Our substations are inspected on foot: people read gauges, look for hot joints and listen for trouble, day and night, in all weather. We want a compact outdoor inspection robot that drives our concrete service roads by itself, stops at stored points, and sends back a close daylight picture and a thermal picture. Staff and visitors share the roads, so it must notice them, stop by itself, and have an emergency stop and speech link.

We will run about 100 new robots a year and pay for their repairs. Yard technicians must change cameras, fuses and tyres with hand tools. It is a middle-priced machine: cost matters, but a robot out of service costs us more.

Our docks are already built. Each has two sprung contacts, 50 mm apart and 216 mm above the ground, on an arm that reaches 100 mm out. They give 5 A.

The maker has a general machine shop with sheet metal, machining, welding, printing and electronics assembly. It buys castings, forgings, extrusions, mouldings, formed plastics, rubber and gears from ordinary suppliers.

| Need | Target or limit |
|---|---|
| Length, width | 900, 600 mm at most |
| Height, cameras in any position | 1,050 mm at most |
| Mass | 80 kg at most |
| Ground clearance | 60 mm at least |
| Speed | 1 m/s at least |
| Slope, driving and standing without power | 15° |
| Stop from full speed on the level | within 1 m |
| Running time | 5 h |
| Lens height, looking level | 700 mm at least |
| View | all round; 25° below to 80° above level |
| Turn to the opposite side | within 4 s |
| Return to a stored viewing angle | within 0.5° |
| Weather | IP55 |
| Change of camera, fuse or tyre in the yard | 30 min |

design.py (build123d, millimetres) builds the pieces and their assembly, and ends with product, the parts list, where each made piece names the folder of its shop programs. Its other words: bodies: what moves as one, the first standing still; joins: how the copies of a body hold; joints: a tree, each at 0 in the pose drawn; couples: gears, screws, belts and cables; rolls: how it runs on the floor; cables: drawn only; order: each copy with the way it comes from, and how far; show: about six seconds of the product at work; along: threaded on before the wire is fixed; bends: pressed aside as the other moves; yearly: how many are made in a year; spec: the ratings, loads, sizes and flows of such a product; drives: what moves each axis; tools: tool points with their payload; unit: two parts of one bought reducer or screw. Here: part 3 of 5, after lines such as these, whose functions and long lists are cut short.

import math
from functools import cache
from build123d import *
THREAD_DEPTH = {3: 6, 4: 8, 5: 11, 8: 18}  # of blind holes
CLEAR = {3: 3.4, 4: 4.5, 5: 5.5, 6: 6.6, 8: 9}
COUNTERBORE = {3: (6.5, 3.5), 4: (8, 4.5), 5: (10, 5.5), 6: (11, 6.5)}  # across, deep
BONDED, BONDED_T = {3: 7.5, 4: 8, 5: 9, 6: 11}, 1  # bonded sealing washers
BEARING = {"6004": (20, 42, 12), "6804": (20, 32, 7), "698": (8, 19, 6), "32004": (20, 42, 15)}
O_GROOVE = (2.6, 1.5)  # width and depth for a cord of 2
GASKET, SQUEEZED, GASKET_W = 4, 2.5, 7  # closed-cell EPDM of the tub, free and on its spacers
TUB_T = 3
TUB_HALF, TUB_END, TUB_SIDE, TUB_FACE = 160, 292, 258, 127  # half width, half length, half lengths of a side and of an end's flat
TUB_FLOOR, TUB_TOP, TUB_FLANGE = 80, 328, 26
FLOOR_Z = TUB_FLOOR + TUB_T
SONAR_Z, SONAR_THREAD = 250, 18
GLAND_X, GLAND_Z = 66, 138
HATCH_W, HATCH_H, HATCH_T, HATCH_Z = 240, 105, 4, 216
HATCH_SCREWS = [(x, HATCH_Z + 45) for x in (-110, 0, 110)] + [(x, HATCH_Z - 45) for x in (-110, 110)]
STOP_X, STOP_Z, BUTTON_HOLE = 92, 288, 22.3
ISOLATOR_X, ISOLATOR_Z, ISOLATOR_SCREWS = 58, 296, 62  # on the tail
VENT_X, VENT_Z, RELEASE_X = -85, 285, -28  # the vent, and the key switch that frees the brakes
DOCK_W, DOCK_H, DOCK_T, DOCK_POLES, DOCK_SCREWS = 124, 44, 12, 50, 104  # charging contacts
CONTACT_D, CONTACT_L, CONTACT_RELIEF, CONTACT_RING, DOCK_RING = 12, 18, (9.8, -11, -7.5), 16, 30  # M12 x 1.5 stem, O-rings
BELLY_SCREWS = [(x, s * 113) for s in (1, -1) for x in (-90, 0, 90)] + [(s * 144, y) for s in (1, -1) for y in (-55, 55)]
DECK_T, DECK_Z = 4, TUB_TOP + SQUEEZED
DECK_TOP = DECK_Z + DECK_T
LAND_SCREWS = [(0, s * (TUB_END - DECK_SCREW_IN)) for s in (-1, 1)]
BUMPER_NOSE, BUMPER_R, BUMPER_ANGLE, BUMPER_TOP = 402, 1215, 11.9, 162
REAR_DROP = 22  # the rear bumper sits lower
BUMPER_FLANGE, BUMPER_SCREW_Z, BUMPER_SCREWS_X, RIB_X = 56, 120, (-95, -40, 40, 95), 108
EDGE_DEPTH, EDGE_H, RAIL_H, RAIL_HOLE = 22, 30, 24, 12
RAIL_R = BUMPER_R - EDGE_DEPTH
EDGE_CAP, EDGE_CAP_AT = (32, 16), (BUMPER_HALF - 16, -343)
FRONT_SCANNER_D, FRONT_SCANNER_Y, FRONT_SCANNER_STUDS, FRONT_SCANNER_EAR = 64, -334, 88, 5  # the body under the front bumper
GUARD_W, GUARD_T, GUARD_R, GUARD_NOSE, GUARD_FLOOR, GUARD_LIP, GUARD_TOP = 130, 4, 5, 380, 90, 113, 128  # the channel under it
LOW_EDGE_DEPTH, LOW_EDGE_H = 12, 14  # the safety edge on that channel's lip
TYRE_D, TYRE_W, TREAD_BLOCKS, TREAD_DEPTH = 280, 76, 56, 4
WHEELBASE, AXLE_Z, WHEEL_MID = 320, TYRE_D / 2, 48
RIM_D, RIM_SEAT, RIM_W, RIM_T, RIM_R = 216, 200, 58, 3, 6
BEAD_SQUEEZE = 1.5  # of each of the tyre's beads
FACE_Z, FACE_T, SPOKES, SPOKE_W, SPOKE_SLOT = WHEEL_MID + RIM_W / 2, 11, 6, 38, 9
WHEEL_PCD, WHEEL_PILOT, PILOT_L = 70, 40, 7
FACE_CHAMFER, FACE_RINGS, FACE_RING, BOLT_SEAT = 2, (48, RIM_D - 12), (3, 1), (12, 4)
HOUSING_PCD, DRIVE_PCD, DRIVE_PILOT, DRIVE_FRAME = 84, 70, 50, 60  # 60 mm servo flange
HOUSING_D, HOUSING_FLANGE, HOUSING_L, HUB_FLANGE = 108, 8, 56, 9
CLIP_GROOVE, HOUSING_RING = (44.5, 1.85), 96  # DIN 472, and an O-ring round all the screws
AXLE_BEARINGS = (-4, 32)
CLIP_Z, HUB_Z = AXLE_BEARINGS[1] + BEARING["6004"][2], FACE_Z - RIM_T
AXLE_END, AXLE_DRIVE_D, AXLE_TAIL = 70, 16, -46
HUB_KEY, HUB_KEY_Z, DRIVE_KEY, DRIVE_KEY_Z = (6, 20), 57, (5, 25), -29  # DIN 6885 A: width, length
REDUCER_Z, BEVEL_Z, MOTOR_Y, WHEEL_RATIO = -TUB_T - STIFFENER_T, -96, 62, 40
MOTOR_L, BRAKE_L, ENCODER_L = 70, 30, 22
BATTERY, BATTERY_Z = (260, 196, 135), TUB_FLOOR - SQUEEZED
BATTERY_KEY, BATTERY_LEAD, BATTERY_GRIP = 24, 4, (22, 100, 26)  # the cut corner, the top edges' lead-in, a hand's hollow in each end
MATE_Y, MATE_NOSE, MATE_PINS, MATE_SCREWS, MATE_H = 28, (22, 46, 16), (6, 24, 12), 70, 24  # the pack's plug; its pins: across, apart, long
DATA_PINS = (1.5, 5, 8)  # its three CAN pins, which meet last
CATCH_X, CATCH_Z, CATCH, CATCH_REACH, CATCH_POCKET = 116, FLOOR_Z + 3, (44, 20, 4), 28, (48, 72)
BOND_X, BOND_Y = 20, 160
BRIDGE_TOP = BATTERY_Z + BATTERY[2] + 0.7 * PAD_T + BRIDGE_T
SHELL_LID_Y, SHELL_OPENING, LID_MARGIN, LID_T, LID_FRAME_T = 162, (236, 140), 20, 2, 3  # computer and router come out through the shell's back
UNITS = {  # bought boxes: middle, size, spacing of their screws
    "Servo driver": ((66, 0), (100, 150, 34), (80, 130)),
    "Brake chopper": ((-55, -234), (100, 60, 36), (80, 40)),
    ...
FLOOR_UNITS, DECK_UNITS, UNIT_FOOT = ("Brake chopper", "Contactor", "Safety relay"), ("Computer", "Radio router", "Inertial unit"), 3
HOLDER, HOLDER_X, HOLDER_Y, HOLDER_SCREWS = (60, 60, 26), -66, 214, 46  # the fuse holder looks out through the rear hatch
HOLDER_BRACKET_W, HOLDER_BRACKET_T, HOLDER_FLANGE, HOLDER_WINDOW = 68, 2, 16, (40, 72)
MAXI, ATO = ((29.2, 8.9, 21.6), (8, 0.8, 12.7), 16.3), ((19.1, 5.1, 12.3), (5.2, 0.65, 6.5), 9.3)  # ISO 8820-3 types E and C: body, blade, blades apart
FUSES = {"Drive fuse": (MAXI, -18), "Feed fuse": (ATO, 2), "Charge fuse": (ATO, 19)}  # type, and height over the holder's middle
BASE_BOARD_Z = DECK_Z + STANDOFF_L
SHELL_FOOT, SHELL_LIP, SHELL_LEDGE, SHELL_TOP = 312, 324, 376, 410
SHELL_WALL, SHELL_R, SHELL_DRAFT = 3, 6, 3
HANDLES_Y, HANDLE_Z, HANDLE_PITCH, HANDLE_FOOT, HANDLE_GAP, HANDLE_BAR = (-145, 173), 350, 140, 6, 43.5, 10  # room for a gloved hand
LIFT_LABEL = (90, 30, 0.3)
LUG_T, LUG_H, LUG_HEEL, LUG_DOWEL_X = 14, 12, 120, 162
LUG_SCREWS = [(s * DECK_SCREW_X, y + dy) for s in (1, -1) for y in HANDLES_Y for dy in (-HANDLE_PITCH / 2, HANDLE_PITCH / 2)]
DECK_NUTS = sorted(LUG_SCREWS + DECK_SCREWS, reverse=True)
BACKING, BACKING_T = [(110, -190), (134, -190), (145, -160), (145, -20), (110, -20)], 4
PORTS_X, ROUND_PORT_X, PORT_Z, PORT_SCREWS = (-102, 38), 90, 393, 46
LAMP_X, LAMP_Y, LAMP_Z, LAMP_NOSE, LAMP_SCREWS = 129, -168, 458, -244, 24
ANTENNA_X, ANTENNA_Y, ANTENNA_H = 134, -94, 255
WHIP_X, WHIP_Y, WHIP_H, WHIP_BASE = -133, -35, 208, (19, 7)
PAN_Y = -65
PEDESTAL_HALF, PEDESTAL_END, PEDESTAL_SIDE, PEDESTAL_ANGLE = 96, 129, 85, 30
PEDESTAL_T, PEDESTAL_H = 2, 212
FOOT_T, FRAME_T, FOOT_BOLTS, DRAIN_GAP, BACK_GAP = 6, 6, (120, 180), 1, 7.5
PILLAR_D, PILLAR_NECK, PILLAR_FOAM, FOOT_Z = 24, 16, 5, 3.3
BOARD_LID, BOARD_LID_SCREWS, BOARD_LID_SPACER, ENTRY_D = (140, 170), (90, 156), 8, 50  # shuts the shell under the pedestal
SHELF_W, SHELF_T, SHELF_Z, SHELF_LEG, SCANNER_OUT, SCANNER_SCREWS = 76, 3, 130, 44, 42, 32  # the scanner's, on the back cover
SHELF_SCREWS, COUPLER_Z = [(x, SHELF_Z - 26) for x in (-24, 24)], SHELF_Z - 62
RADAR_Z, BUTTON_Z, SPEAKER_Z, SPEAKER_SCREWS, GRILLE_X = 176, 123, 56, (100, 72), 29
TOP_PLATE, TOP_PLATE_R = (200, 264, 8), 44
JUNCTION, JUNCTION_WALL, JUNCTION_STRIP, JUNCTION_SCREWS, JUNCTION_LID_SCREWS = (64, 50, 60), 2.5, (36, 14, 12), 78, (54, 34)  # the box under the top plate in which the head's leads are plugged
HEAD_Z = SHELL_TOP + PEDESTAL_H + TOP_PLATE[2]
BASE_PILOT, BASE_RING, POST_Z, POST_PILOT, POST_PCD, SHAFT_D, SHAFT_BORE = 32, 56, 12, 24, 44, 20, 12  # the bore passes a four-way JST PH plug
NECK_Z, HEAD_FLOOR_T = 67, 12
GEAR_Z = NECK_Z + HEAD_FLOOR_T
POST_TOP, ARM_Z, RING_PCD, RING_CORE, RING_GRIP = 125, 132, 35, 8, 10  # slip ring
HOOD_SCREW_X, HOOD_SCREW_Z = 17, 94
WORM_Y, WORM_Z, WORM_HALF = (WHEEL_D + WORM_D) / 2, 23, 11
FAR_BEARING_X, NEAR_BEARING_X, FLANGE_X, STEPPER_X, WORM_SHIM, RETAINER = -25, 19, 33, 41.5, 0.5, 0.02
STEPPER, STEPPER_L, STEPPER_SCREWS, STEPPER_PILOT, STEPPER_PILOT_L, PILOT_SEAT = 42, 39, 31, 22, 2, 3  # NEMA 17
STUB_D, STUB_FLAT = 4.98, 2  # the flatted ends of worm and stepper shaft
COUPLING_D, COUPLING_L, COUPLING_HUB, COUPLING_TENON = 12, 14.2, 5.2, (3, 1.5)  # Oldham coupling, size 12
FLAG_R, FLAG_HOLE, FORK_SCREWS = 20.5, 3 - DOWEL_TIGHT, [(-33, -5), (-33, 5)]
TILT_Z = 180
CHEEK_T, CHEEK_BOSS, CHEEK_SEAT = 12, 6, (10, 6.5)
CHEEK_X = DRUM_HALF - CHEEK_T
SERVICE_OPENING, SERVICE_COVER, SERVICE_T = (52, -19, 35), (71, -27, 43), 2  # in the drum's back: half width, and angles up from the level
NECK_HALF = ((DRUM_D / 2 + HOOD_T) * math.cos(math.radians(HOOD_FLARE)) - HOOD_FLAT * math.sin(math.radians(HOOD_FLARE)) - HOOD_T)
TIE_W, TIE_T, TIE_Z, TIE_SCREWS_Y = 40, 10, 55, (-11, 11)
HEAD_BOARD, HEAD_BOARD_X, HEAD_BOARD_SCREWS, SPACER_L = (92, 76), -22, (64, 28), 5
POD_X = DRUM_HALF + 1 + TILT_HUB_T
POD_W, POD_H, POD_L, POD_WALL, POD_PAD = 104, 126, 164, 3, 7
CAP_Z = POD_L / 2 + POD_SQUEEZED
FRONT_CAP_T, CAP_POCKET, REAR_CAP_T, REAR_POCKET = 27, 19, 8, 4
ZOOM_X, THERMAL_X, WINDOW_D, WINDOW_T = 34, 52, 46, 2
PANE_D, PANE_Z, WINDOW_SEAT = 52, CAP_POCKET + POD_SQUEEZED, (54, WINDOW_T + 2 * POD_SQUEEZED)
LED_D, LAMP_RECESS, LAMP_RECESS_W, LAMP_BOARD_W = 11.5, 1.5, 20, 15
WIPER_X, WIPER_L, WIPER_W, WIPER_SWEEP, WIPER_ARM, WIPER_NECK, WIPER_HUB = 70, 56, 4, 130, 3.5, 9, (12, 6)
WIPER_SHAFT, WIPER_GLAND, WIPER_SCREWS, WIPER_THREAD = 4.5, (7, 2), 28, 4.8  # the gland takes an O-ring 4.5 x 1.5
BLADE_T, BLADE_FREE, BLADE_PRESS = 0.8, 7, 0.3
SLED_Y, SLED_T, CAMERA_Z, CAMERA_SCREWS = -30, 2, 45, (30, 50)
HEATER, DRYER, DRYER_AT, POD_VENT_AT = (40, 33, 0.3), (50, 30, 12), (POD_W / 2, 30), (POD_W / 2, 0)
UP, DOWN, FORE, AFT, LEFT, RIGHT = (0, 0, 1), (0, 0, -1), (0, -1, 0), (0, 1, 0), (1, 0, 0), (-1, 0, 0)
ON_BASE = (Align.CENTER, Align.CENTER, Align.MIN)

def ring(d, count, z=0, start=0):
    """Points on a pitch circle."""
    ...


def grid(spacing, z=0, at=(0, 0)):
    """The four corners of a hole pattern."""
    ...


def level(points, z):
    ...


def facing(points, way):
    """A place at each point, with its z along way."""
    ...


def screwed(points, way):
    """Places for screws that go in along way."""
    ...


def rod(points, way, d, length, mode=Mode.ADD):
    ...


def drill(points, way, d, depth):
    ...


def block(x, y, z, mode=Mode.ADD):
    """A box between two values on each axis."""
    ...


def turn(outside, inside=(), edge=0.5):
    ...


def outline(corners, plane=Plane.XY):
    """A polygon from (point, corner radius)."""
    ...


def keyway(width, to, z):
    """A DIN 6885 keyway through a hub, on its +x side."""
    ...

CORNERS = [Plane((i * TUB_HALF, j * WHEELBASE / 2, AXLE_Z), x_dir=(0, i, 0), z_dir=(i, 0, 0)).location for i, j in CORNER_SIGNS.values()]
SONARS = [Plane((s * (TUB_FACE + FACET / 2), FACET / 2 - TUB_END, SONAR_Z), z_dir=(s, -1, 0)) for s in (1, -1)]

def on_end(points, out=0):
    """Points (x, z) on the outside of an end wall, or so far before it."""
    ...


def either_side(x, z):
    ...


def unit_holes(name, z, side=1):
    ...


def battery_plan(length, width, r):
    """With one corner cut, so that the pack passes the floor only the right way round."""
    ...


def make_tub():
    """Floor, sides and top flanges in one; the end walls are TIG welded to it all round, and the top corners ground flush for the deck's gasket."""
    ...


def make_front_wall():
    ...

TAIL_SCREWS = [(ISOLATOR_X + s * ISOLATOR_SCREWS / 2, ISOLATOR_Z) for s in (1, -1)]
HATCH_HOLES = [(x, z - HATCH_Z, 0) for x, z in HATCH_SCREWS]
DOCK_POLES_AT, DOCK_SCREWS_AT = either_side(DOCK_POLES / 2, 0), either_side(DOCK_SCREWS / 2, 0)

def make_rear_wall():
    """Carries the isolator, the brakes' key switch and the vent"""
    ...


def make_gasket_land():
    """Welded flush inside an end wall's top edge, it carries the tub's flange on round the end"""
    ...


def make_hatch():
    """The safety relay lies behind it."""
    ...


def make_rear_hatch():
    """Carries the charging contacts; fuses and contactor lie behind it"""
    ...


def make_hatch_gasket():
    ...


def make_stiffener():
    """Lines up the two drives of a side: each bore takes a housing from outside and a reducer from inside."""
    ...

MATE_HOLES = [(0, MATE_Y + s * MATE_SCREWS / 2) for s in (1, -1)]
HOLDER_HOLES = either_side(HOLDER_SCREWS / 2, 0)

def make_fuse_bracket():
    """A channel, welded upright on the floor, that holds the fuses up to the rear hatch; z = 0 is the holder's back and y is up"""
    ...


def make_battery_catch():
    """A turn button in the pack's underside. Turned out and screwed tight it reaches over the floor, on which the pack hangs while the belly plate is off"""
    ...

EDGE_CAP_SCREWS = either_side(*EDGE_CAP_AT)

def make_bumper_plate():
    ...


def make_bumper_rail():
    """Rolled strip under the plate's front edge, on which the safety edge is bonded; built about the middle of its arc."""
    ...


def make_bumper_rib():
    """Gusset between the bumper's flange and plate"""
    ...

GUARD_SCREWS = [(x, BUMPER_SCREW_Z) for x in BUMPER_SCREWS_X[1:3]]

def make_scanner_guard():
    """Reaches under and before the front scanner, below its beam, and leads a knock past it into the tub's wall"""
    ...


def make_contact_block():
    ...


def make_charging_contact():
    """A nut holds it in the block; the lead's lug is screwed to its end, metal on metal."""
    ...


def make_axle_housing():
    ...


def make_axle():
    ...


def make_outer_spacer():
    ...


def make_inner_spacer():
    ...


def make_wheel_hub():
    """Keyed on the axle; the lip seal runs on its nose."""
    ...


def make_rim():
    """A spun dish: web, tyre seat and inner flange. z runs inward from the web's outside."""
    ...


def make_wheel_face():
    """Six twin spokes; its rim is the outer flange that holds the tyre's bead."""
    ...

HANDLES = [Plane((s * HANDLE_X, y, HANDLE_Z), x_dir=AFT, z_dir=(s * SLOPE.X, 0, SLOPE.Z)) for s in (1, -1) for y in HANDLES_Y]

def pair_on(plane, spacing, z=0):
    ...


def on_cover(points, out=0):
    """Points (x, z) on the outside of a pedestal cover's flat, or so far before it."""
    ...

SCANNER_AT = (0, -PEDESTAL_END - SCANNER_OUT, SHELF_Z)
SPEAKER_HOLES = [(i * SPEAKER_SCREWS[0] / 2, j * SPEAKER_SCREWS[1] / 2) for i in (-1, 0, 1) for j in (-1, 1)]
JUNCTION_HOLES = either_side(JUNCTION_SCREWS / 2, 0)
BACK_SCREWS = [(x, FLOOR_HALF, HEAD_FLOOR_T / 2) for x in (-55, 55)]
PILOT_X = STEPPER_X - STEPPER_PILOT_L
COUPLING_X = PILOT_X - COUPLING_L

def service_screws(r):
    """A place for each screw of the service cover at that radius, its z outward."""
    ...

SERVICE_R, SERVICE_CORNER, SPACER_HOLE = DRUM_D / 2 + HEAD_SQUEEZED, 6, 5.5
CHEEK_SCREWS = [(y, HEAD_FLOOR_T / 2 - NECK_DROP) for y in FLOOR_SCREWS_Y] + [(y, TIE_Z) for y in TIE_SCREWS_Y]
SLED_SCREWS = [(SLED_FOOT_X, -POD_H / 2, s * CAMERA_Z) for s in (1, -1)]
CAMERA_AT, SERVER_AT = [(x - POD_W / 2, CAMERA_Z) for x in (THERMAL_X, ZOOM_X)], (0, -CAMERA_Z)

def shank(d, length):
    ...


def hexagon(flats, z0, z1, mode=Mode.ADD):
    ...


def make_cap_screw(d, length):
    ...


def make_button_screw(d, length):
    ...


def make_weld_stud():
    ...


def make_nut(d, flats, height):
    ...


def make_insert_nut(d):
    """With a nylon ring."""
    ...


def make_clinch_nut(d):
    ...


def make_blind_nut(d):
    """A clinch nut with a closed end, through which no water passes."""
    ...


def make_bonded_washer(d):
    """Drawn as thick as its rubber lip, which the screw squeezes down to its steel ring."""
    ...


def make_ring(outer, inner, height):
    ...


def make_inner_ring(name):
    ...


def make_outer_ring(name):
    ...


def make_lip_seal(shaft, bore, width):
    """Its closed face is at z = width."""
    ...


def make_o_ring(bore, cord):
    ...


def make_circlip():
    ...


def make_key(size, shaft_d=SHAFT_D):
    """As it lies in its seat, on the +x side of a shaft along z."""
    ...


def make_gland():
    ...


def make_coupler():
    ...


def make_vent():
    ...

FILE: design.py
# Bought units

def make_tyre():
    """Foam filled, stretched onto the rim, with four rows of tread blocks; z = 0 is its middle."""
    seat, bead, crown, wide = 0.975 * RIM_SEAT / 2, RIM_W / 2 + BEAD_SQUEEZE, TYRE_D / 2, TYRE_W / 2
    with BuildPart() as tyre:
        with BuildSketch(Plane.XZ):
            with BuildLine():
                Polyline((RIM_D / 2 + 0.5, bead), (seat, bead), (seat, 7 - bead), (seat + 7, -bead), (RIM_D / 2 + 0.5, -bead))
                for s in (1, -1):
                    Line((RIM_D / 2 + 0.5, s * bead), (RIM_D / 2 + 1.5, s * (wide - 3)))
                    ThreePointArc((RIM_D / 2 + 1.5, s * (wide - 3)), (crown - 19, s * wide), (crown - 6, s * (wide - 7)))
                    Polyline((crown - 6, s * (wide - 7)), (crown - 2, s * 17), (crown - 2 - TREAD_DEPTH, s * 16.5), (crown - 2 - TREAD_DEPTH, s * 14), (crown - 1.5, s * 13.5),
                             (crown, s * 1.7), (crown - TREAD_DEPTH, s * 1.3), (crown - TREAD_DEPTH, 0))
            make_face()
        revolve(axis=Axis.Z)
        sipes = [Pos(crown + 0.5 - drop, 0, s * z) * Rot(s * slant, s * -lean, 0) * Box(2 * TREAD_DEPTH, 4.5, length, mode=Mode.PRIVATE)
                 for z, drop, slant, lean, length in ((7.7, 0.8, 22, 7, 16), (27, 5, -12, 20, 24)) for s in (1, -1)]
        pitch = 360 / TREAD_BLOCKS
        add([Rot(0, 0, (k + shift) * pitch) * sipe for k in range(TREAD_BLOCKS) for sipe, shift in zip(sipes, (0.25, 0.75, 0.75, 0.25))], mode=Mode.SUBTRACT)
    return tyre.part


MOTOR_SCREWS = ring(DRIVE_PCD, 4, start=45)
MOTOR_SEAT = Plane((0, MOTOR_Y, BEVEL_Z), x_dir=LEFT, z_dir=AFT)
REDUCER_COLLAR = REDUCER_Z - 14
REDUCER_THREADS = [tuple(MOTOR_SEAT.from_local_coords(p)) for p in MOTOR_SCREWS]

def make_reducer():
    """Case of the right-angle planetary reducer: output along z, motor flange up along y."""
    half = DRIVE_FRAME / 2
    with BuildPart() as case:
        block((-half, half), (-half, half), (REDUCER_Z - 12, REDUCER_Z))
        block((-half, half), (-half, half), (BEVEL_Z - half, BEVEL_Z + half))
        block((-half, half), (MOTOR_Y - 14, MOTOR_Y), (BEVEL_Z - half, BEVEL_Z + half))
        rod([(0, 0, BEVEL_Z)], UP, DRIVE_FRAME - 2, REDUCER_Z - BEVEL_Z)
        rod([(0, 0, BEVEL_Z)], AFT, DRIVE_FRAME - 4, MOTOR_Y)
        rod([(0, 0, REDUCER_Z)], UP, DRIVE_PILOT - 0.03, 2.5)
        drill([(0, 0, BEVEL_Z)], UP, 25.1, -BEVEL_Z)
        drill([(0, 0, BEVEL_Z)], AFT, 25.1, MOTOR_Y)
        drill([(0, 0, REDUCER_COLLAR - 0.1)], UP, 37, 8.2)
        drill([(0, 20 - 0.1, BEVEL_Z)], AFT, 33, 6.2)
        drill([(0, MOTOR_Y, BEVEL_Z)], FORE, DRIVE_PILOT, 4)
        drill(level(MOTOR_SCREWS, REDUCER_Z), DOWN, 5, 12)
        drill(REDUCER_THREADS, FORE, 5, 14)
    return case.part


def make_reducer_output():
    with BuildPart() as output:
        turn([(25, BEVEL_Z + 6.5, REDUCER_COLLAR), (36, REDUCER_COLLAR, REDUCER_COLLAR + 8), (25, REDUCER_COLLAR + 8, -9)],
             [(0, BEVEL_Z + 6.5, AXLE_TAIL - 2), (AXLE_DRIVE_D, AXLE_TAIL - 2, -9)], edge=0)
        chamfer(output.faces().sort_by(Axis.Z)[0].edges(), 6.5)
        keyway(DRIVE_KEY[0], AXLE_DRIVE_D / 2 + 2.3, (AXLE_TAIL - 2, -9))
    return output.part


def make_reducer_input():
    """Keyed hollow pinion; z along the motor, from its flange."""
    with BuildPart() as pinion:
        turn([(25, 6.5 - MOTOR_Y, 20 - MOTOR_Y), (32, 20 - MOTOR_Y, 26 - MOTOR_Y), (25, 26 - MOTOR_Y, -5)], [(0, 6.5 - MOTOR_Y, -32), (14, -32, -5)], edge=0)
        chamfer(pinion.faces().sort_by(Axis.Z)[0].edges(), 6.5)
        keyway(5, 9.3, (-32, -5))
    return pinion.part


def motor_section():
    with BuildSketch() as section:
        Rectangle(DRIVE_FRAME, DRIVE_FRAME)
        with Locations(*(Vector(p) * 1.2 for p in MOTOR_SCREWS)):
            Circle(12, mode=Mode.SUBTRACT)
    return section.sketch


MOTOR_PLUG_Z, ENCODER_PLUG_Z, PLUG_Y = MOTOR_L + 12, MOTOR_L + BRAKE_L + 10, -DRIVE_FRAME / 2 - 9


def make_wheel_motor():
    with BuildPart() as stator:
        Box(DRIVE_FRAME, DRIVE_FRAME, 8, align=ON_BASE)
        extrude(motor_section(), MOTOR_L)
        rod([(0, 0, 0)], DOWN, DRIVE_PILOT - 0.03, 3)
        drill([(0, 0, -3)], UP, 14.1, MOTOR_L + 3)
        drill([(0, 0, 14)], UP, 31, MOTOR_L - 26)
        drill(MOTOR_SCREWS, UP, CLEAR[5], 8)
    return stator.part


def motor_tail(z0, length, plug_z, disc):
    """A section behind the stator, with the room for its disc and an angled socket."""
    with BuildPart() as tail:
        extrude(Pos(0, 0, z0) * motor_section(), length)
        block((-10, 10), (PLUG_Y - 8, -DRIVE_FRAME / 2), (plug_z - 8, plug_z + 8))
        drill([(0, 0, z0)], UP, 14.1, length if length == BRAKE_L else 9)
        drill([(0, 0, z0 + 5)], UP, disc + 1, 5)
    return tail.part


def make_wheel_brake():
    return motor_tail(MOTOR_L, BRAKE_L, MOTOR_PLUG_Z, 42)


def make_wheel_encoder():
    return motor_tail(MOTOR_L + BRAKE_L, ENCODER_L, ENCODER_PLUG_Z, 34)


def make_wheel_rotor():
    """Keyed shaft, magnets, brake disc and code disc."""
    brake, code = MOTOR_L + 5.5, MOTOR_L + BRAKE_L + 6
    with BuildPart() as rotor:
        turn([(14, -30, 15), (30, 15, MOTOR_L - 13), (14, MOTOR_L - 13, brake), (42, brake, brake + 4), (14, brake + 4, code), (34, code, code + 2)], edge=0)
        block((0, 9), (-2.5, 2.5), (-27, -7))
    return rotor.part


def make_stepper():
    """NEMA 17; its socket is on +x."""
    with BuildPart() as stator:
        with BuildSketch() as section:
            Rectangle(STEPPER, STEPPER)
            chamfer(section.vertices(), 3.5)
        extrude(amount=-STEPPER_L)
        block((0, STEPPER / 2 + 6), (-8, 8), (2 - STEPPER_L, 11 - STEPPER_L))
        rod([(0, 0, 0)], UP, STEPPER_PILOT - 0.03, STEPPER_PILOT_L)
        drill([(0, 0, 1)], UP, 16, 1)
        drill([(0, 0, 3 - STEPPER_L)], UP, 5.1, STEPPER_L)
        drill([(0, 0, 9 - STEPPER_L)], UP, 23, STEPPER_L - 18)
        drill(grid((STEPPER_SCREWS,) * 2), DOWN, 3, 5)
    return stator.part


def make_stepper_rotor():
    """Its shaft is ordered cut to the coupling's hub."""
    tip = STEPPER_PILOT_L + COUPLING_HUB
    with BuildPart() as rotor:
        turn([(STUB_D, 4 - STEPPER_L, 10 - STEPPER_L), (22, 10 - STEPPER_L, -10), (STUB_D, -10, tip)], edge=0.3)
        block((-3, 3), (STUB_FLAT, 3), (STEPPER_PILOT_L + 0.5, tip), Mode.SUBTRACT)
    return rotor.part


def make_coupling_hub():
    """Its set screw is on +x, and its tenon lies along y."""
    width, height = COUPLING_TENON
    with BuildPart() as hub:
        turn([(COUPLING_D, 0, COUPLING_HUB + height)], [(5, 0, COUPLING_HUB + height)], 0.3)
        for s in (1, -1):
            block((s * width / 2, s * COUPLING_D), (-COUPLING_D, COUPLING_D), (COUPLING_HUB, COUPLING_HUB + height), Mode.SUBTRACT)
        drill([(0, 0, COUPLING_HUB / 2)], LEFT, 3, COUPLING_D)
    return hub.part


def make_coupling_disc():
    """Slides on both tenons, and so takes up 0.5 of offset; z = 0 is its middle."""
    (width, height), half = COUPLING_TENON, COUPLING_L / 2 - COUPLING_HUB
    with BuildPart() as disc:
        Cylinder(COUPLING_D / 2, 2 * half - 0.2)
        block((-COUPLING_D, COUPLING_D), (-width / 2, width / 2), (-half, height + 0.1 - half), Mode.SUBTRACT)
        block((-width / 2, width / 2), (-COUPLING_D, COUPLING_D), (half - height - 0.1, half), Mode.SUBTRACT)
    return disc.part


def make_home_sensor():
    """A light fork through which the worm wheel's pin passes; in the worm drive's frame."""
    with BuildPart() as fork:
        block((-38, -16.3), (-9, 9), (0, 3))
        block((-26.5, -16.3), (-3, 3), (0, 15))
        block((-FLAG_R - 2.3, 2.3 - FLAG_R), (-3, 3), (8, 15), Mode.SUBTRACT)
        drill(level(FORK_SCREWS, 0), UP, CLEAR[3], 3)
    return fork.part


def make_slip_ring():
    """The capsule's body; z = 0 is the underside of its flange."""
    with BuildPart() as body:
        turn([(22, -5, 0), (44, 0, 2.5), (22, 2.5, 20)], [(RING_CORE + 0.1, -5, 15), (0, 15, 20)], 0.3)
        drill(ring(RING_PCD, 3, 0, 90), UP, CLEAR[3], 2.5)
    return body.part


def make_slip_ring_core():
    """It floats in a silicone sleeve in the post, which holds it against turning and takes up the bracket's error."""
    return make_ring(RING_CORE, 0, ARM_Z + 14 - POST_TOP + RING_GRIP)


def make_unit(name):
    """A box with ribs or terminals on top, and four tapped holes underneath or, on the deck, a foot that is screwed from above."""
    _, (w, l, h), spacing = UNITS[name]
    with BuildPart() as unit:
        with BuildSketch():
            RectangleRounded(w, l, 4)
        extrude(amount=h)
        if name in DECK_UNITS:
            with BuildSketch():
                RectangleRounded(w, spacing[1] + 12, 4)
            extrude(amount=UNIT_FOOT)
            drill(grid(spacing), UP, CLEAR[4], UNIT_FOOT)
        else:
            drill(grid(spacing), UP, 4, 9)
        if name in ("Computer", "Servo driver"):
            with Locations((0, 0, h)):
                with GridLocations(7, 0, 7 if w < l else 17, 1):
                    Box(4, l - 24, 12, mode=Mode.SUBTRACT)
        if name in STUDS:
            rod(level(either_side(STUDS[name] / 2, 0), h), UP, 10, 8)
    return unit.part


STUDS = {"Contactor": 30}


def fuse_blades(kind, at, mode=Mode.ADD):
    _, blade, apart = kind
    with Locations(*(Vector(at) + (s * apart / 2, 0, -blade[2]) for s in (1, -1))):
        Box(*blade, align=ON_BASE, mode=mode)


def make_fuse(kind):
    with BuildPart() as fuse:
        with BuildSketch():
            RectangleRounded(*kind[0][:2], 1)
        extrude(amount=kind[0][2])
        fuse_blades(kind, (0, 0, 0))
    return fuse.part


def make_fuse_holder():
    """It has no bare metal: the fuses push into spring clips, and the leads' terminals are shrouded."""
    *size, depth = HOLDER
    with BuildPart() as holder:
        with BuildSketch():
            RectangleRounded(*size, 4)
        extrude(amount=depth)
        drill(level(HOLDER_HOLES, 0), UP, CLEAR[4], UNIT_FOOT)
        drill(level(HOLDER_HOLES, UNIT_FOOT), UP, 9, depth)
        for kind, y in FUSES.values():
            fuse_blades(kind, (0, y, depth), Mode.SUBTRACT)
    return holder.part


CATCH_SEAT = CATCH_Z + CATCH[2] - BATTERY_Z
CATCH_THREADS = level(either_side(CATCH_X, 0), CATCH_SEAT)


def mate_pins(y, z):
    return [(0, y + s * MATE_PINS[1] / 2, z) for s in (1, -1)]


def data_pins(y, z):
    return [(k * DATA_PINS[1], y, z) for k in (-1, 0, 1)]


def make_battery():
    """It has no bare poles: the sockets for power and CAN lie at the bottom of a well in its top."""
    (length, width, height), (w, l, deep) = BATTERY, MATE_NOSE
    with BuildPart() as pack:
        extrude(battery_plan(length, width, 6), height, dir=UP)
        block((-w / 2 - 0.2, w / 2 + 0.2), (MATE_Y - l / 2 - 0.2, MATE_Y + l / 2 + 0.2), (height - deep - 1, height), Mode.SUBTRACT)
        chamfer(pack.faces().sort_by(Axis.Z)[-1].edges(), BATTERY_LEAD)
        drill(mate_pins(MATE_Y, height - deep), DOWN, MATE_PINS[0], MATE_PINS[2] + 1)
        drill(data_pins(MATE_Y, height - deep), DOWN, DATA_PINS[0], DATA_PINS[2] + 1)
        for s in (1, -1):
            end = s * length / 2
            block((end - s * CATCH_POCKET[0], end), (-CATCH_POCKET[1] / 2, CATCH_POCKET[1] / 2), (0, CATCH_SEAT), Mode.SUBTRACT)
            block((end - s * BATTERY_GRIP[0], end), (-BATTERY_GRIP[1] / 2, BATTERY_GRIP[1] / 2), (height - 2 * BATTERY_GRIP[2], height - BATTERY_GRIP[2]), Mode.SUBTRACT)
        drill(CATCH_THREADS, UP, 5, THREAD_DEPTH[5])
    return pack.part


def make_battery_plug():
    """The pack meets it as it is pushed home; its nose floats by 2 each way in its flange. z = 0 is the bridge's top."""
    w, l, deep = MATE_NOSE
    tip = BATTERY_Z + BATTERY[2] - deep - BRIDGE_TOP
    with BuildPart() as plug:
        block((-w / 2, w / 2), (-l / 2, l / 2), (tip, MATE_H))
        chamfer(plug.faces().sort_by(Axis.Z)[0].edges(), 3)
        with BuildSketch():
            RectangleRounded(w + 6, MATE_SCREWS + 12, 4)
        extrude(amount=UNIT_FOOT)
        rod(mate_pins(0, tip), DOWN, MATE_PINS[0], MATE_PINS[2])
        rod(data_pins(0, tip), DOWN, DATA_PINS[0], DATA_PINS[2])
        drill([(x, y - MATE_Y, 0) for x, y in MATE_HOLES], UP, CLEAR[4], UNIT_FOOT)
    return plug.part


EDGE_ENDS = [Plane(Rot(0, 0, s * BUMPER_ANGLE) * Plane((0, EDGE_DEPTH / 2 - BUMPER_R, EDGE_H / 2), z_dir=(s, 0, 0)).location) for s in (1, -1)]


def make_safety_edge():
    """A hollow rubber profile with two contact strips, shut at each end by a plug that a screw spreads; built about the middle of its arc."""
    with BuildPart() as edge:
        with BuildSketch(Plane.XZ.rotated((0, 0, -90 - BUMPER_ANGLE))):
            add(outline([((RAIL_R, 0), 0), ((BUMPER_R, 0), 9), ((BUMPER_R, EDGE_H), 9), ((RAIL_R, EDGE_H), 0)]))
            with Locations((RAIL_R + 7, EDGE_H)):
                Rectangle(2, 2, mode=Mode.SUBTRACT)
        revolve(axis=Axis.Z, revolution_arc=2 * BUMPER_ANGLE)
        for end in EDGE_ENDS:
            drill([end.origin], -end.z_dir, 4, 10)
    return edge.part


def make_low_edge():
    """Feels what is too low for the front scanner's beam; z = 0 is its top."""
    with BuildPart() as edge:
        extrude(outline([((0, 0), 0), ((-LOW_EDGE_DEPTH, 0), 5), ((-LOW_EDGE_DEPTH, -LOW_EDGE_H), 5), ((0, -LOW_EDGE_H), 0)], Plane.YZ), GUARD_W / 2, both=True)
    return edge.part


def make_edge_cap():
    """Closes the bumper's end behind the rail; z = 0 is the plate's underside."""
    with BuildPart() as cap:
        with BuildSketch():
            RectangleRounded(*EDGE_CAP, 5)
        extrude(amount=-RAIL_H)
        drill([(0, 0, 0)], DOWN, 4, 10)
    return cap.part


FRONT_SCANNER_HOLES = either_side(FRONT_SCANNER_STUDS / 2, 0)


def make_front_scanner():
    """Hangs upside down by two ears, so that it scans the lane under the safety edge, 120 over the ground; z = 0 is the bumper plate's underside."""
    d = FRONT_SCANNER_D
    with BuildPart() as scanner:
        turn([(d, 0, 26), (d - 8, 26, 52), (d - 4, 52, 60)], edge=2)
        with BuildSketch():
            SlotOverall(FRONT_SCANNER_STUDS + 18, 18)
        extrude(amount=FRONT_SCANNER_EAR)
        drill(level(FRONT_SCANNER_HOLES, 0), UP, CLEAR[5], FRONT_SCANNER_EAR)
        drill(level(FRONT_SCANNER_HOLES, 0), UP, 8, 1.5)
    return scanner.part


def make_sonar():
    with BuildPart() as sonar:
        turn([(SONAR_THREAD, -30, 0), (40, 0, 7)], [(0, -30, 4), (30, 4, 7)], 1.5)
        rod([(0, 0, 4)], UP, 18, 2)
    return sonar.part


def make_stop_button():
    with BuildPart() as button:
        revolve(outline([((0, -36), 0), ((11, -36), 0), ((11, 0), 0), ((14.5, 0), 0), ((14.5, 7), 0), ((10, 7), 0), ((10, 13), 0), ((19, 13), 0), ((19, 22), 4), ((0, 25), 0)], Plane.XZ), Axis.Z)
    return button.part


def make_isolator():
    """Its large studs break the battery's lead, its small ones the dock's."""
    with BuildPart() as switch:
        with BuildSketch():
            RectangleRounded(ISOLATOR_SCREWS + 14, 50, 8)
        extrude(amount=5)
        rod([(0, 0, 0)], DOWN, 40, 28)
        rod(level(either_side(11, 0), -28), DOWN, 10, 10)
        rod(level(either_side(6, 13), -28), DOWN, 6, 10)
        drill([(0, 0, 5)], DOWN, 8, 15)
        drill([(0, 0, -6)], DOWN, 14, 4)
        drill(level(either_side(ISOLATOR_SCREWS / 2, 0), 0), UP, CLEAR[4], 5)
    return switch.part


def make_isolator_knob():
    with BuildPart() as knob:
        turn([(14, -10, -6), (8, -6, 5), (42, 5, 11)], edge=1.5)
        block((-5, 5), (-19, 19), (11, 24))
    return knob.part


def make_handle():
    end, gap, top = HANDLE_PITCH / 2, HANDLE_GAP, HANDLE_GAP + HANDLE_BAR
    with BuildPart() as handle:
        bow = [((-end - 11, 0), 0), ((7 - end, 0), 0), ((14 - end, gap), 12), ((end - 14, gap), 12), ((end - 7, 0), 0), ((end + 11, 0), 0), ((end, top), 24), ((-end, top), 24)]
        extrude(outline(bow, Plane.XZ), 8, both=True)
        fillet([e for e in handle.edges() if abs(e.center().Y) > 7.9 and e.center().Z > 1], 3)
        drill(level(either_side(end, 0), 0), UP, CLEAR[5], HANDLE_FOOT)
        drill(level(either_side(end, 0), HANDLE_FOOT), UP, COUNTERBORE[5][0], top)
    return handle.part


def make_lift_label():
    """Stuck on the shell under each bow: four people lift, one at each handle"""
    *size, t = LIFT_LABEL
    with BuildPart() as label:
        with BuildSketch():
            RectangleRounded(*size, 3)
        extrude(amount=t)
    return label.part


def make_service_port():
    """A panel socket under a rubber flap."""
    with BuildPart() as port:
        with BuildSketch():
            RectangleRounded(PORT_SCREWS + 12, 22, 7)
        extrude(amount=3)
        block((-16, 16), (-9, 9), (3, 6))
        rod([(0, 0, 0)], DOWN, 15, 18)
        drill(level(either_side(PORT_SCREWS / 2, 0), 0), UP, CLEAR[3], 3)
    return port.part


def make_round_port():
    with BuildPart() as port:
        turn([(12, -14, 0), (18, 0, 5)], [(0, -14, -2), (9, -2, 5)], 0.8)
    return port.part


LAMP_H, LAMP_REACH = LAMP_Z - SHELL_TOP, LAMP_Y - LAMP_NOSE


def make_spotlight():
    """A tapering barrel on a foot; z = 0 is the shell's top."""
    nose = -LAMP_REACH
    with BuildPart() as lamp:
        barrel = [((0, nose + 4), 0), ((13, nose + 4), 0), ((13, nose), 0), ((19, nose), 2), ((27, -16), 40), ((27, 26), 16), ((0, 26), 0)]
        revolve(outline(barrel, Plane.XY.offset(LAMP_H)), Axis((0, 0, LAMP_H), AFT))
        with BuildSketch():
            RectangleRounded(29, 46, 9)
        extrude(amount=LAMP_H - 6)
        drill([(0, s * LAMP_SCREWS / 2, 0) for s in (1, -1)], UP, 5, 10)
    return lamp.part


def make_spotlight_lens():
    with BuildPart() as lens:
        revolve(outline([((0, 0), 0), ((13, 0), 0), ((13, 4), 3), ((0, 6), 0)], Plane.XZ), Axis.Z)
    return lens.part


def make_antenna():
    with BuildPart() as antenna:
        turn([(12, -12, 0), (20, 0, 28), (19, 28, ANTENNA_H)], edge=1.5)
    return antenna.part


def make_whip():
    with BuildPart() as whip:
        turn([(17, WHIP_BASE[1], 28), (10, 28, WHIP_H)], edge=1.5)
    return whip.part


def make_whip_base():
    flats, height = WHIP_BASE
    with BuildPart() as base:
        shank(12, 12)
        hexagon(flats, 0, height)
    return base.part


def make_puck():
    with BuildPart() as puck:
        revolve(outline([((0, -TOP_PLATE[2]), 0), ((6, -TOP_PLATE[2]), 0), ((6, 0), 0), ((35, 0), 0), ((35, 20), 9), ((0, 23), 0)], Plane.XZ), Axis.Z)
    return puck.part


JUNCTION_MOUTH = Plane.XZ.offset(JUNCTION[1] / 2).shift_origin((0, -JUNCTION[1] / 2, -JUNCTION[2] / 2))
JUNCTION_THREADS = [tuple(JUNCTION_MOUTH.from_local_coords(p)) for p in grid(JUNCTION_LID_SCREWS)]


def make_junction_box():
    """Open to the post's bore above; its lid faces the pedestal's back. The slip ring's plugs go on its strip, the chassis' two leads on sealed sockets underneath; z = 0 is the top plate's underside."""
    (w, l, h), t, (strip_w, strip_l, strip_h) = JUNCTION, JUNCTION_WALL, JUNCTION_STRIP
    with BuildPart() as case:
        with BuildSketch(JUNCTION_MOUTH):
            RectangleRounded(w, h, 3)
        extrude(amount=-l)
        with BuildSketch():
            RectangleRounded(JUNCTION_SCREWS + 12, 24, 4)
        extrude(amount=-UNIT_FOOT)
        with BuildSketch(JUNCTION_MOUTH):
            Rectangle(w - 2 * t, h - 2 * t)
            with GridLocations(*JUNCTION_LID_SCREWS, 2, 2):
                Circle(4, mode=Mode.SUBTRACT)
        extrude(amount=t - l, mode=Mode.SUBTRACT)
        block((-strip_w / 2, strip_w / 2), (-strip_l / 2, strip_l / 2), (-h, strip_h - h))
        drill([(0, 0, 0)], DOWN, POST_PILOT, t)
        drill(level(JUNCTION_HOLES, 0), DOWN, CLEAR[4], UNIT_FOOT)
        drill(JUNCTION_THREADS, AFT, 3, 7)
    return case.part


def make_junction_lid():
    with BuildPart() as lid:
        with BuildSketch():
            RectangleRounded(JUNCTION[0] - 1, JUNCTION[2] - 1, 3)
        extrude(amount=JUNCTION_WALL)
        drill(grid(JUNCTION_LID_SCREWS), UP, CLEAR[3], JUNCTION_WALL)
    return lid.part


def make_scanner():
    with BuildPart() as scanner:
        turn([(74, 0, 24), (66, 24, 50), (70, 50, 60)], edge=2)
        drill(level(either_side(SCANNER_SCREWS / 2, 0), 0), UP, 4, 8)
    return scanner.part


def make_panel_disc(d, height):
    """A round face on an M22 neck."""
    with BuildPart() as disc:
        turn([(22, -22, 0), (d, 0, height)], [(0, -22, height - 1), (d - 7, height - 1, height)], 1.2)
    return disc.part


def make_speaker():
    with BuildPart() as speaker:
        with BuildSketch():
            RectangleRounded(SPEAKER_SCREWS[0] + 14, SPEAKER_SCREWS[1] + 14, 6)
        extrude(amount=36)
        drill(level(either_side(23, 0), 0), UP, 42, 5)
        drill(level(SPEAKER_HOLES, 0), UP, 4, 9)
    return speaker.part


def camera_box(w, l, h):
    Box(w, l, h, align=ON_BASE)
    drill(grid(CAMERA_SCREWS), UP, 3, 6)


def make_camera(w, lens):
    """It stands on the sled and looks along +y."""
    reach = CAP_Z + PANE_Z - 3 - CAMERA_Z
    with BuildPart() as camera:
        camera_box(w, 72, -2 * SLED_Y - 2)
        rod([(0, 0, -SLED_Y)], AFT, lens, reach)
        drill([(0, reach, -SLED_Y)], FORE, lens - 8, 3)
    return camera.part


def make_glass_window():
    """Stepped, so that its face lies flush for the wiper."""
    with BuildPart() as pane:
        turn([(PANE_D, 0, WINDOW_T), (WINDOW_D - 0.5, WINDOW_T, FRONT_CAP_T - PANE_Z)], edge=0.3)
    return pane.part


def make_video_server():
    with BuildPart() as server:
        camera_box(44, 62, 14)
    return server.part


def make_dryer():
    with BuildPart() as pack:
        with BuildSketch():
            RectangleRounded(*DRYER[:2], 4)
        extrude(amount=-DRYER[2])
    return pack.part


def make_wiper_motor():
    with BuildPart() as case:
        block((-6, 6), (-10, 10), (-26, 0))
        block((-4, 4), (-WIPER_SCREWS / 2 - 4, WIPER_SCREWS / 2 + 4), (-2, 0))
        drill([(0, 0, 0)], DOWN, 4.6, 12)
        drill([(0, s * WIPER_SCREWS / 2, 0) for s in (1, -1)], DOWN, CLEAR[3], 2)
    return case.part


WIPER_Z = FRONT_CAP_T + BLADE_FREE - BLADE_PRESS


def make_wiper_shaft():
    with BuildPart() as shaft:
        turn([(WIPER_SHAFT - 0.03, -11, WIPER_Z + 6 - CAP_POCKET)], edge=0.3)
        block((-3, 3), (2, 3), (WIPER_Z - CAP_POCKET, 20), Mode.SUBTRACT)
    return shaft.part


def make_lamp_lens():
    with BuildPart() as cone:
        revolve(outline([(p, 0) for p in ((0, 1), (2.5, 1), (2.5, 0), (LED_D / 2 - 0.05, 0), (LED_D / 2 - 0.05, 5), (LED_D / 2 - 2, 5.6), (2, 5.6), (1.5, 4.6), (0, 4.6))], Plane.XZ), Axis.Z)
    return cone.part


# Frames in which the pieces are placed

ENDS = [Location(), Rot(0, 0, 180)]
FRONT, REAR = ENDS
BUMPERS = [FRONT, REAR * Pos(0, 0, -REAR_DROP)]
PEDESTAL = Pos(0, PAN_Y, SHELL_TOP)
HEAD = Pos(0, PAN_Y, HEAD_Z)
TILT_AT = (0, PAN_Y, HEAD_Z + TILT_Z)
TILT = Pos(TILT_AT)
CHEEKS = [TILT * Plane((s * CHEEK_X, 0, 0), x_dir=(0, -s, 0), z_dir=(-s, 0, 0)).location for s in (1, -1)]
GEARBOXES = [HEAD * Pos(0, 0, GEAR_Z), CHEEKS[0] * Rot(0, 0, -90)]
WORM_WHEELS = [box * Rot(0, 0, 180) for box in GEARBOXES]
WORMS = [box * Plane((0, WORM_Y, WORM_Z), x_dir=AFT, z_dir=LEFT).location for box in GEARBOXES]
STEPPERS = [box * Plane((STEPPER_X, WORM_Y, WORM_Z), x_dir=UP, z_dir=RIGHT).location for box in GEARBOXES]
COUPLING_HUBS = [box * Plane((x, WORM_Y, WORM_Z), x_dir=flat, z_dir=way).location for box in GEARBOXES for x, flat, way in ((COUPLING_X, UP, LEFT), (PILOT_X, AFT, RIGHT))]
TILT_SHAFT = TILT * Plane((0, 0, 0), x_dir=UP, z_dir=RIGHT).location
TILT_HUBS = [TILT * Plane((s * POD_X, 0, 0), x_dir=UP, z_dir=(s, 0, 0)).location for s in (1, -1)]
PODS = [TILT * Plane((s * POD_X, 0, 0), x_dir=(s, 0, 0), z_dir=(0, -s, 0)).location for s in (1, -1)]
SLEDS = [TILT * Plane((s * (POD_X + POD_W / 2), 0, SLED_Y - SLED_T), x_dir=RIGHT, z_dir=UP).location for s in (1, -1)]
THERMAL_CAP, ZOOM_CAP, *REAR_CAPS = CAPS = [TILT * Plane((s * POD_X, j * CAP_Z, 0), x_dir=(s, 0, 0), z_dir=(0, j, 0)).location for j in (-1, 1) for s in (1, -1)]
CAMERAS = [sled * Pos(*at, SLED_T) for sled, at in zip(SLEDS, CAMERA_AT)]
SERVERS = [sled * Pos(*SERVER_AT, SLED_T) for sled in SLEDS]
WINDOWS = [THERMAL_CAP * Pos(THERMAL_X, 0, PANE_Z), ZOOM_CAP * Pos(ZOOM_X, 0, PANE_Z)]
POD_VENTS = [cap * Pos(*POD_VENT_AT, REAR_CAP_T) for cap in REAR_CAPS]
WIPER = ZOOM_CAP * Pos(WIPER_X, 0, 0)
HEAD_BOARD_AT = TILT * Pos(HEAD_BOARD_X, 0, TIE_Z - TIE_T / 2 - SPACER_L) * Rot(180, 0, 0)
BASE_BOARD_AT = Pos(0, PAN_Y, BASE_BOARD_Z)
MOTORS = [corner * MOTOR_SEAT.location for corner in CORNERS]
LAMPS = [Pos(s * LAMP_X, LAMP_Y, SHELL_TOP) for s in (1, -1)]
AERIALS = either_side(ANTENNA_X, ANTENNA_Y) + [(WHIP_X, WHIP_Y)]
BACK_COVER = PEDESTAL * REAR
JUNCTION_BOX = BACK_COVER * Pos(0, 0, PEDESTAL_H)
JUNCTION_LID = JUNCTION_BOX * JUNCTION_MOUTH.location
FUSE_HOLDER = Plane((HOLDER_X, HOLDER_Y, HATCH_Z), x_dir=RIGHT, z_dir=AFT).location
SCANNER = BACK_COVER * Pos(SCANNER_AT)
LUGS = [Plane((0, y + math.copysign(LUG_T / 2, x), DECK_TOP), x_dir=(x, 0, 0), z_dir=(0, -x, 0)).location for x, y in LUG_SCREWS]
QUARTERS = [(1, -1), (-1, -1), (1, 1), (-1, 1)]
STOP_BUTTON, RADAR, TALK_BUTTON = (Plane.XZ.offset(-y).location * Pos(x, z) for x, y, z in (
    (STOP_X, -TUB_END, STOP_Z), (0, PAN_Y - PEDESTAL_END, SHELL_TOP + RADAR_Z), (0, PAN_Y - PEDESTAL_END, SHELL_TOP + BUTTON_Z)))


def wall_at(end, x, z):
    """On the outside of an end wall, z outward."""
    return end * Plane.XZ.offset(TUB_END).location * Pos(x, z)


def unit_at(name, z, side=1):
    x, y = UNITS[name][0]
    return Pos(side * x, y, z)


def fuse_at(name):
    return FUSE_HOLDER * Pos(0, FUSES[name][1], HOLDER[2])


def within(frames, places):
    """Every place in every frame."""
    return [frame * place for frame in frames for place in places]


def raised(frames, *heights):
    return within(frames, [Pos(0, 0, z) for z in heights])


def behind(frames, t):
    """On the back of a sheet that is t thick, for its nut."""
    return within(frames, [Pos(0, 0, -t) * Rot(180, 0, 0)])


def placed(piece, places):
    return [place * piece for place in places]


HATCHES, ISOLATOR = [wall_at(end, 0, HATCH_Z) for end in ENDS], wall_at(REAR, ISOLATOR_X, ISOLATOR_Z)
DOCK = HATCHES[1] * Pos(0, 0, SQUEEZED + HATCH_T)
CONTACTS = within([DOCK], facing(level(DOCK_POLES_AT, 0), UP))
GLANDS, FRONT_GLAND = [wall_at(end, -GLAND_X, GLAND_Z) for end in BUMPERS], wall_at(FRONT, GLAND_X, GLAND_Z)
VENT, RELEASE = wall_at(REAR, VENT_X, VENT_Z), wall_at(REAR, RELEASE_X, ISOLATOR_Z)
COUPLER = BACK_COVER * facing(on_cover([(0, COUPLER_Z)]), FORE)[0]
SONAR_PLACES = within(ENDS, [facet.location for facet in SONARS])
BUMPER_SCREWS = [(x, BUMPER_SCREW_Z) for x in BUMPER_SCREWS_X]
BUMPER_ARC = Pos(0, BUMPER_R - BUMPER_NOSE, BUMPER_TOP)
FRONT_SCANNER = Pos(0, FRONT_SCANNER_Y, BUMPER_TOP - TUB_T) * Rot(180, 0, 0)
SCANNER_STUDS = within([FRONT_SCANNER], facing(level(FRONT_SCANNER_HOLES, 0), UP))
CATCHES = [end * Pos(CATCH_X, 0, CATCH_Z) for end in ENDS]
UNIT_HOLES = [p for name in DECK_UNITS for p in unit_holes(name, DECK_Z)]
SHELL_LID, BOARD_LID_AT = Pos(0, SHELL_LID_Y, SHELL_TOP), PEDESTAL * Pos(0, 0, FOOT_Z + FOOT_T + BOARD_LID_SPACER)
HOOD_SCREWS = [(s * HOOD_SCREW_X, -NECK_HALF, HOOD_SCREW_Z) for s in (1, -1)]
HANDLE_FEET = [place for plane in HANDLES for place in facing(pair_on(plane, HANDLE_PITCH)[::-1], plane.z_dir)]

O_RING_Z = O_GROOVE[1] / 2

# Seats of the screws that pass a wall from the weather's side; each has a bonded washer
HOUSING_SEATS = within(CORNERS, screwed(ring(HOUSING_PCD, 4, HOUSING_FLANGE), DOWN))
REDUCER_SEATS = within(CORNERS, screwed(level(MOTOR_SCREWS, HOUSING_FLANGE), DOWN))
FLOOR_SEATS = screwed([p for name in FLOOR_UNITS for p in unit_holes(name, TUB_FLOOR)], UP)
STUD_SEAT = screwed([(BOND_X, BOND_Y, TUB_FLOOR)], UP)[0]
CHEEK_SEATS = within(CHEEKS, screwed(level(CHEEK_SCREWS, CHEEK_SEAT[1] - CHEEK_T), UP))
HOOD_SEATS = within([HEAD], screwed(HOOD_SCREWS, AFT) + screwed([(x, NECK_HALF, NECK_Z + z) for x, _, z in BACK_SCREWS], FORE))
SERVICE_SEATS = within([TILT], service_screws(SERVICE_R + SERVICE_T))
SLED_SEATS = within(PODS, screwed(SLED_SCREWS, AFT))

if __name__ == "__main__":
    assembly = Compound(children=[
        Location() * make_tub(),  # Tub-1
        FRONT * make_front_wall(),  # Front wall-1
        REAR * make_rear_wall(),  # Rear wall-1
        *placed(make_gasket_land(), raised(ENDS, TUB_TOP - TUB_T)),  # Gasket land
        *placed(make_clinch_nut(5), facing(level(DECK_NUTS + LAND_SCREWS, TUB_TOP - TUB_T), DOWN)),  # Deck nut
        *placed(make_blind_nut(5), facing(level(BELLY_SCREWS, FLOOR_Z), UP)),  # Belly nut
        *placed(make_blind_nut(6), within(BUMPERS, facing(on_end(BUMPER_SCREWS, -TUB_T), AFT))),  # Bumper nut
        *placed(make_blind_nut(4), within(ENDS, facing(on_end(HATCH_SCREWS, -TUB_T), AFT)) + within([REAR], facing(on_end(TAIL_SCREWS, -TUB_T), AFT))),  # Wall nut
        *placed(make_stiffener(), [Plane((s * (TUB_HALF + REDUCER_Z), 0, AXLE_Z), x_dir=(0, s, 0), z_dir=(s, 0, 0)).location for s in (1, -1)]),  # Stiffener
        *placed(make_axle_housing(), CORNERS),  # Axle housing
        *placed(make_o_ring(HOUSING_RING, 2), raised(CORNERS, O_RING_Z)),  # Housing O-ring
        *placed(make_bonded_washer(6), HOUSING_SEATS),  # Housing screw seal
        *placed(make_cap_screw(6, 20), raised(HOUSING_SEATS, BONDED_T)),  # Housing screw
        *placed(make_outer_ring("6004"), raised(CORNERS, *AXLE_BEARINGS)),  # Axle bearing outer
        *placed(make_inner_ring("6004"), raised(CORNERS, *AXLE_BEARINGS)),  # Axle bearing inner
        *placed(make_outer_spacer(), raised(CORNERS, AXLE_BEARINGS[0] + BEARING["6004"][2])),  # Outer spacer
        *placed(make_inner_spacer(), raised(CORNERS, AXLE_BEARINGS[0] + BEARING["6004"][2])),  # Inner spacer
        *placed(make_circlip(), raised(CORNERS, CLIP_Z + 0.05)),  # Circlip
        *placed(make_lip_seal(30, 42, 7), raised(CORNERS, HOUSING_L - 7.5)),  # Axle seal
        *placed(make_axle(), CORNERS),  # Axle
        *placed(make_key(HUB_KEY), raised(CORNERS, HUB_KEY_Z)),  # Hub key
        *placed(make_key(DRIVE_KEY, AXLE_DRIVE_D), raised(CORNERS, DRIVE_KEY_Z)),  # Drive key
        *placed(make_reducer(), CORNERS),  # Reducer
        *placed(make_reducer_output(), CORNERS),  # Reducer output
        *placed(make_reducer_input(), MOTORS),  # Reducer input
        *placed(make_bonded_washer(5), REDUCER_SEATS),  # Reducer screw seal
        *placed(make_cap_screw(5, 30), raised(REDUCER_SEATS, BONDED_T)),  # Reducer screw
        *placed(make_wheel_motor(), MOTORS),  # Wheel motor
        *placed(make_wheel_brake(), MOTORS),  # Wheel brake
        *placed(make_wheel_encoder(), MOTORS),  # Wheel encoder
        *placed(make_wheel_rotor(), MOTORS),  # Wheel rotor
        *placed(make_cap_screw(5, 20), within(MOTORS, screwed(level(MOTOR_SCREWS, 8), DOWN))),  # Motor screw
        *placed(make_wheel_hub(), CORNERS),  # Wheel hub
        *placed(make_ring(23, 8.4, 4), raised(CORNERS, AXLE_END + 1)),  # Axle washer
        *placed(make_cap_screw(8, 20), raised(CORNERS, AXLE_END + 5)),  # Axle screw
        *placed(make_rim(), behind(CORNERS, -FACE_Z)),  # Rim
        *placed(make_tyre(), raised(CORNERS, WHEEL_MID)),  # Tyre
        *placed(make_wheel_face(), raised(CORNERS, FACE_Z)),  # Wheel face
        *placed(make_button_screw(6, 20), within(CORNERS, screwed(ring(WHEEL_PCD, SPOKES, FACE_Z + FACE_T - BOLT_SEAT[1]), DOWN))),  # Wheel bolt
        *placed(make_bumper_plate(), BUMPERS),  # Bumper plate
        *placed(make_bumper_rail(), raised(within(BUMPERS, [BUMPER_ARC]), -TUB_T - RAIL_H)),  # Bumper rail
        *placed(make_bumper_rib(), within(BUMPERS, [Plane((s * RIB_X + TUB_T / 2, -TUB_END - TUB_T, BUMPER_TOP - TUB_T), x_dir=FORE, z_dir=RIGHT).location for s in (1, -1)])),  # Bumper rib
        *placed(make_safety_edge(), raised(within(BUMPERS, [BUMPER_ARC]), 1 - EDGE_H)),  # Safety edge
        *placed(make_button_screw(4, 8), within(raised(within(BUMPERS, [BUMPER_ARC]), 1 - EDGE_H), [end.location for end in EDGE_ENDS])),  # Edge plug screw
        *placed(make_edge_cap(), within(BUMPERS, [Pos(*p, BUMPER_TOP - TUB_T) for p in EDGE_CAP_SCREWS])),  # Edge cap
        *placed(make_button_screw(4, 10), within(BUMPERS, screwed(level(EDGE_CAP_SCREWS, BUMPER_TOP), DOWN))),  # Edge cap screw
        *placed(make_weld_stud(), SCANNER_STUDS),  # Scanner stud
        FRONT_SCANNER * make_front_scanner(),  # Front scanner-1
        *placed(make_insert_nut(5), raised(SCANNER_STUDS, FRONT_SCANNER_EAR)),  # Scanner nut
        *placed(make_cap_screw(6, 12), screwed(on_end(BUMPER_SCREWS[::3], TUB_T), AFT) + within(BUMPERS[1:], screwed(on_end(BUMPER_SCREWS, TUB_T), AFT))),  # Bumper screw
        FRONT * make_scanner_guard(),  # Scanner guard-1
        Pos(0, -GUARD_NOSE, GUARD_LIP) * make_low_edge(),  # Low edge-1
        *placed(make_cap_screw(6, 16), screwed(on_end(GUARD_SCREWS, TUB_T + GUARD_T), AFT)),  # Guard screw
        *placed(make_gland(), GLANDS + [FRONT_GLAND]),  # Gland
        COUPLER * make_coupler(),  # Scanner coupler-1
        VENT * make_vent(),  # Vent-1
        *placed(make_nut(12, 17, 4), behind(GLANDS + [VENT], TUB_T) + behind([Pos(*p, SHELL_TOP) for p in AERIALS], SHELL_WALL + BACKING_T) + behind([COUPLER], PEDESTAL_T) + behind([FRONT_GLAND], TUB_T)),  # Gland nut
        *placed(make_sonar(), SONAR_PLACES),  # Sonar
        *placed(make_nut(SONAR_THREAD, 24, 4), behind(SONAR_PLACES, TUB_T)),  # Sonar nut
        STOP_BUTTON * make_stop_button(),  # Stop button-1
        RELEASE * make_panel_disc(30, 10),  # Brake release-1
        *placed(make_nut(22, 26, 4), behind([STOP_BUTTON], TUB_T) + behind([RADAR, TALK_BUTTON], PEDESTAL_T) + behind([RELEASE], TUB_T)),  # Panel nut
        *placed(make_hatch_gasket(), raised(HATCHES, (SQUEEZED - GASKET) / 2)),  # Hatch gasket
        *placed(make_ring(8, 4.3, SQUEEZED), within(HATCHES, facing(HATCH_HOLES, UP))),  # Hatch spacer
        HATCHES[0] * Pos(0, 0, SQUEEZED) * make_hatch(),  # Hatch-1
        HATCHES[1] * Pos(0, 0, SQUEEZED) * make_rear_hatch(),  # Rear hatch-1
        *placed(make_button_screw(4, 14), within(HATCHES, screwed(level(HATCH_HOLES, SQUEEZED + HATCH_T), DOWN))),  # Hatch screw
        *placed(make_blind_nut(4), within([DOCK], facing(level(DOCK_SCREWS_AT, -HATCH_T), DOWN))),  # Dock nut
        DOCK * make_contact_block(),  # Contact block-1
        *placed(make_o_ring(DOCK_RING, 2), raised(CONTACTS, O_RING_Z)),  # Block O-ring
        *placed(make_o_ring(CONTACT_RING, 2), raised(CONTACTS, DOCK_T - O_RING_Z)),  # Contact O-ring
        *placed(make_charging_contact(), raised(CONTACTS, DOCK_T)),  # Charging contact
        *placed(make_nut(CONTACT_D, 17, 4), behind(CONTACTS, 0)),  # Contact nut
        *placed(make_cap_screw(5, 8), behind(CONTACTS, CONTACT_L - DOCK_T)),  # Contact screw
        *placed(make_cap_screw(4, 16), within([DOCK], screwed(level(DOCK_SCREWS_AT, DOCK_T - COUNTERBORE[4][1]), DOWN))),  # Block screw
        ISOLATOR * make_isolator(),  # Isolator-1
        ISOLATOR * make_isolator_knob(),  # Isolator knob-1
        *placed(make_button_screw(4, 12), within([ISOLATOR], screwed(level(either_side(ISOLATOR_SCREWS / 2, 0), 5), DOWN))),  # Isolator screw
        FUSE_HOLDER * make_fuse_bracket(),  # Fuse bracket-1
        *placed(make_clinch_nut(4), within([FUSE_HOLDER], facing(level(HOLDER_HOLES, -HOLDER_BRACKET_T), DOWN))),  # Holder nut
        FUSE_HOLDER * make_fuse_holder(),  # Fuse holder-1
        *placed(make_button_screw(4, 8), within([FUSE_HOLDER], screwed(level(HOLDER_HOLES, UNIT_FOOT), DOWN))),  # Holder screw
        fuse_at("Drive fuse") * make_fuse(MAXI),  # Drive fuse-1
        fuse_at("Feed fuse") * make_fuse(ATO),  # Feed fuse-1
        fuse_at("Charge fuse") * make_fuse(ATO),  # Charge fuse-1
        unit_at("Brake chopper", FLOOR_Z) * make_unit("Brake chopper"),  # Brake chopper-1
        unit_at("Contactor", FLOOR_Z) * make_unit("Contactor"),  # Contactor-1
        unit_at("Safety relay", FLOOR_Z) * make_unit("Safety relay"),  # Safety relay-1
        *placed(make_bonded_washer(4), FLOOR_SEATS),  # Floor screw seal
        *placed(make_button_screw(4, 10), raised(FLOOR_SEATS, BONDED_T)),  # Floor screw
        STUD_SEAT * make_bonded_washer(5),  # Stud seal-1
        STUD_SEAT * Pos(0, 0, BONDED_T) * make_button_screw(5, 12),  # Bonding stud-1
        Pos(BOND_X, BOND_Y, FLOOR_Z) * make_nut(5, 8, 4.7),  # Bonding nut-1
        Pos(0, 0, BATTERY_Z) * make_battery(),  # Battery-1
        *placed(make_battery_catch(), CATCHES),  # Battery catch
        *placed(make_cap_screw(5, 12), behind(CATCHES, 0)),  # Catch screw
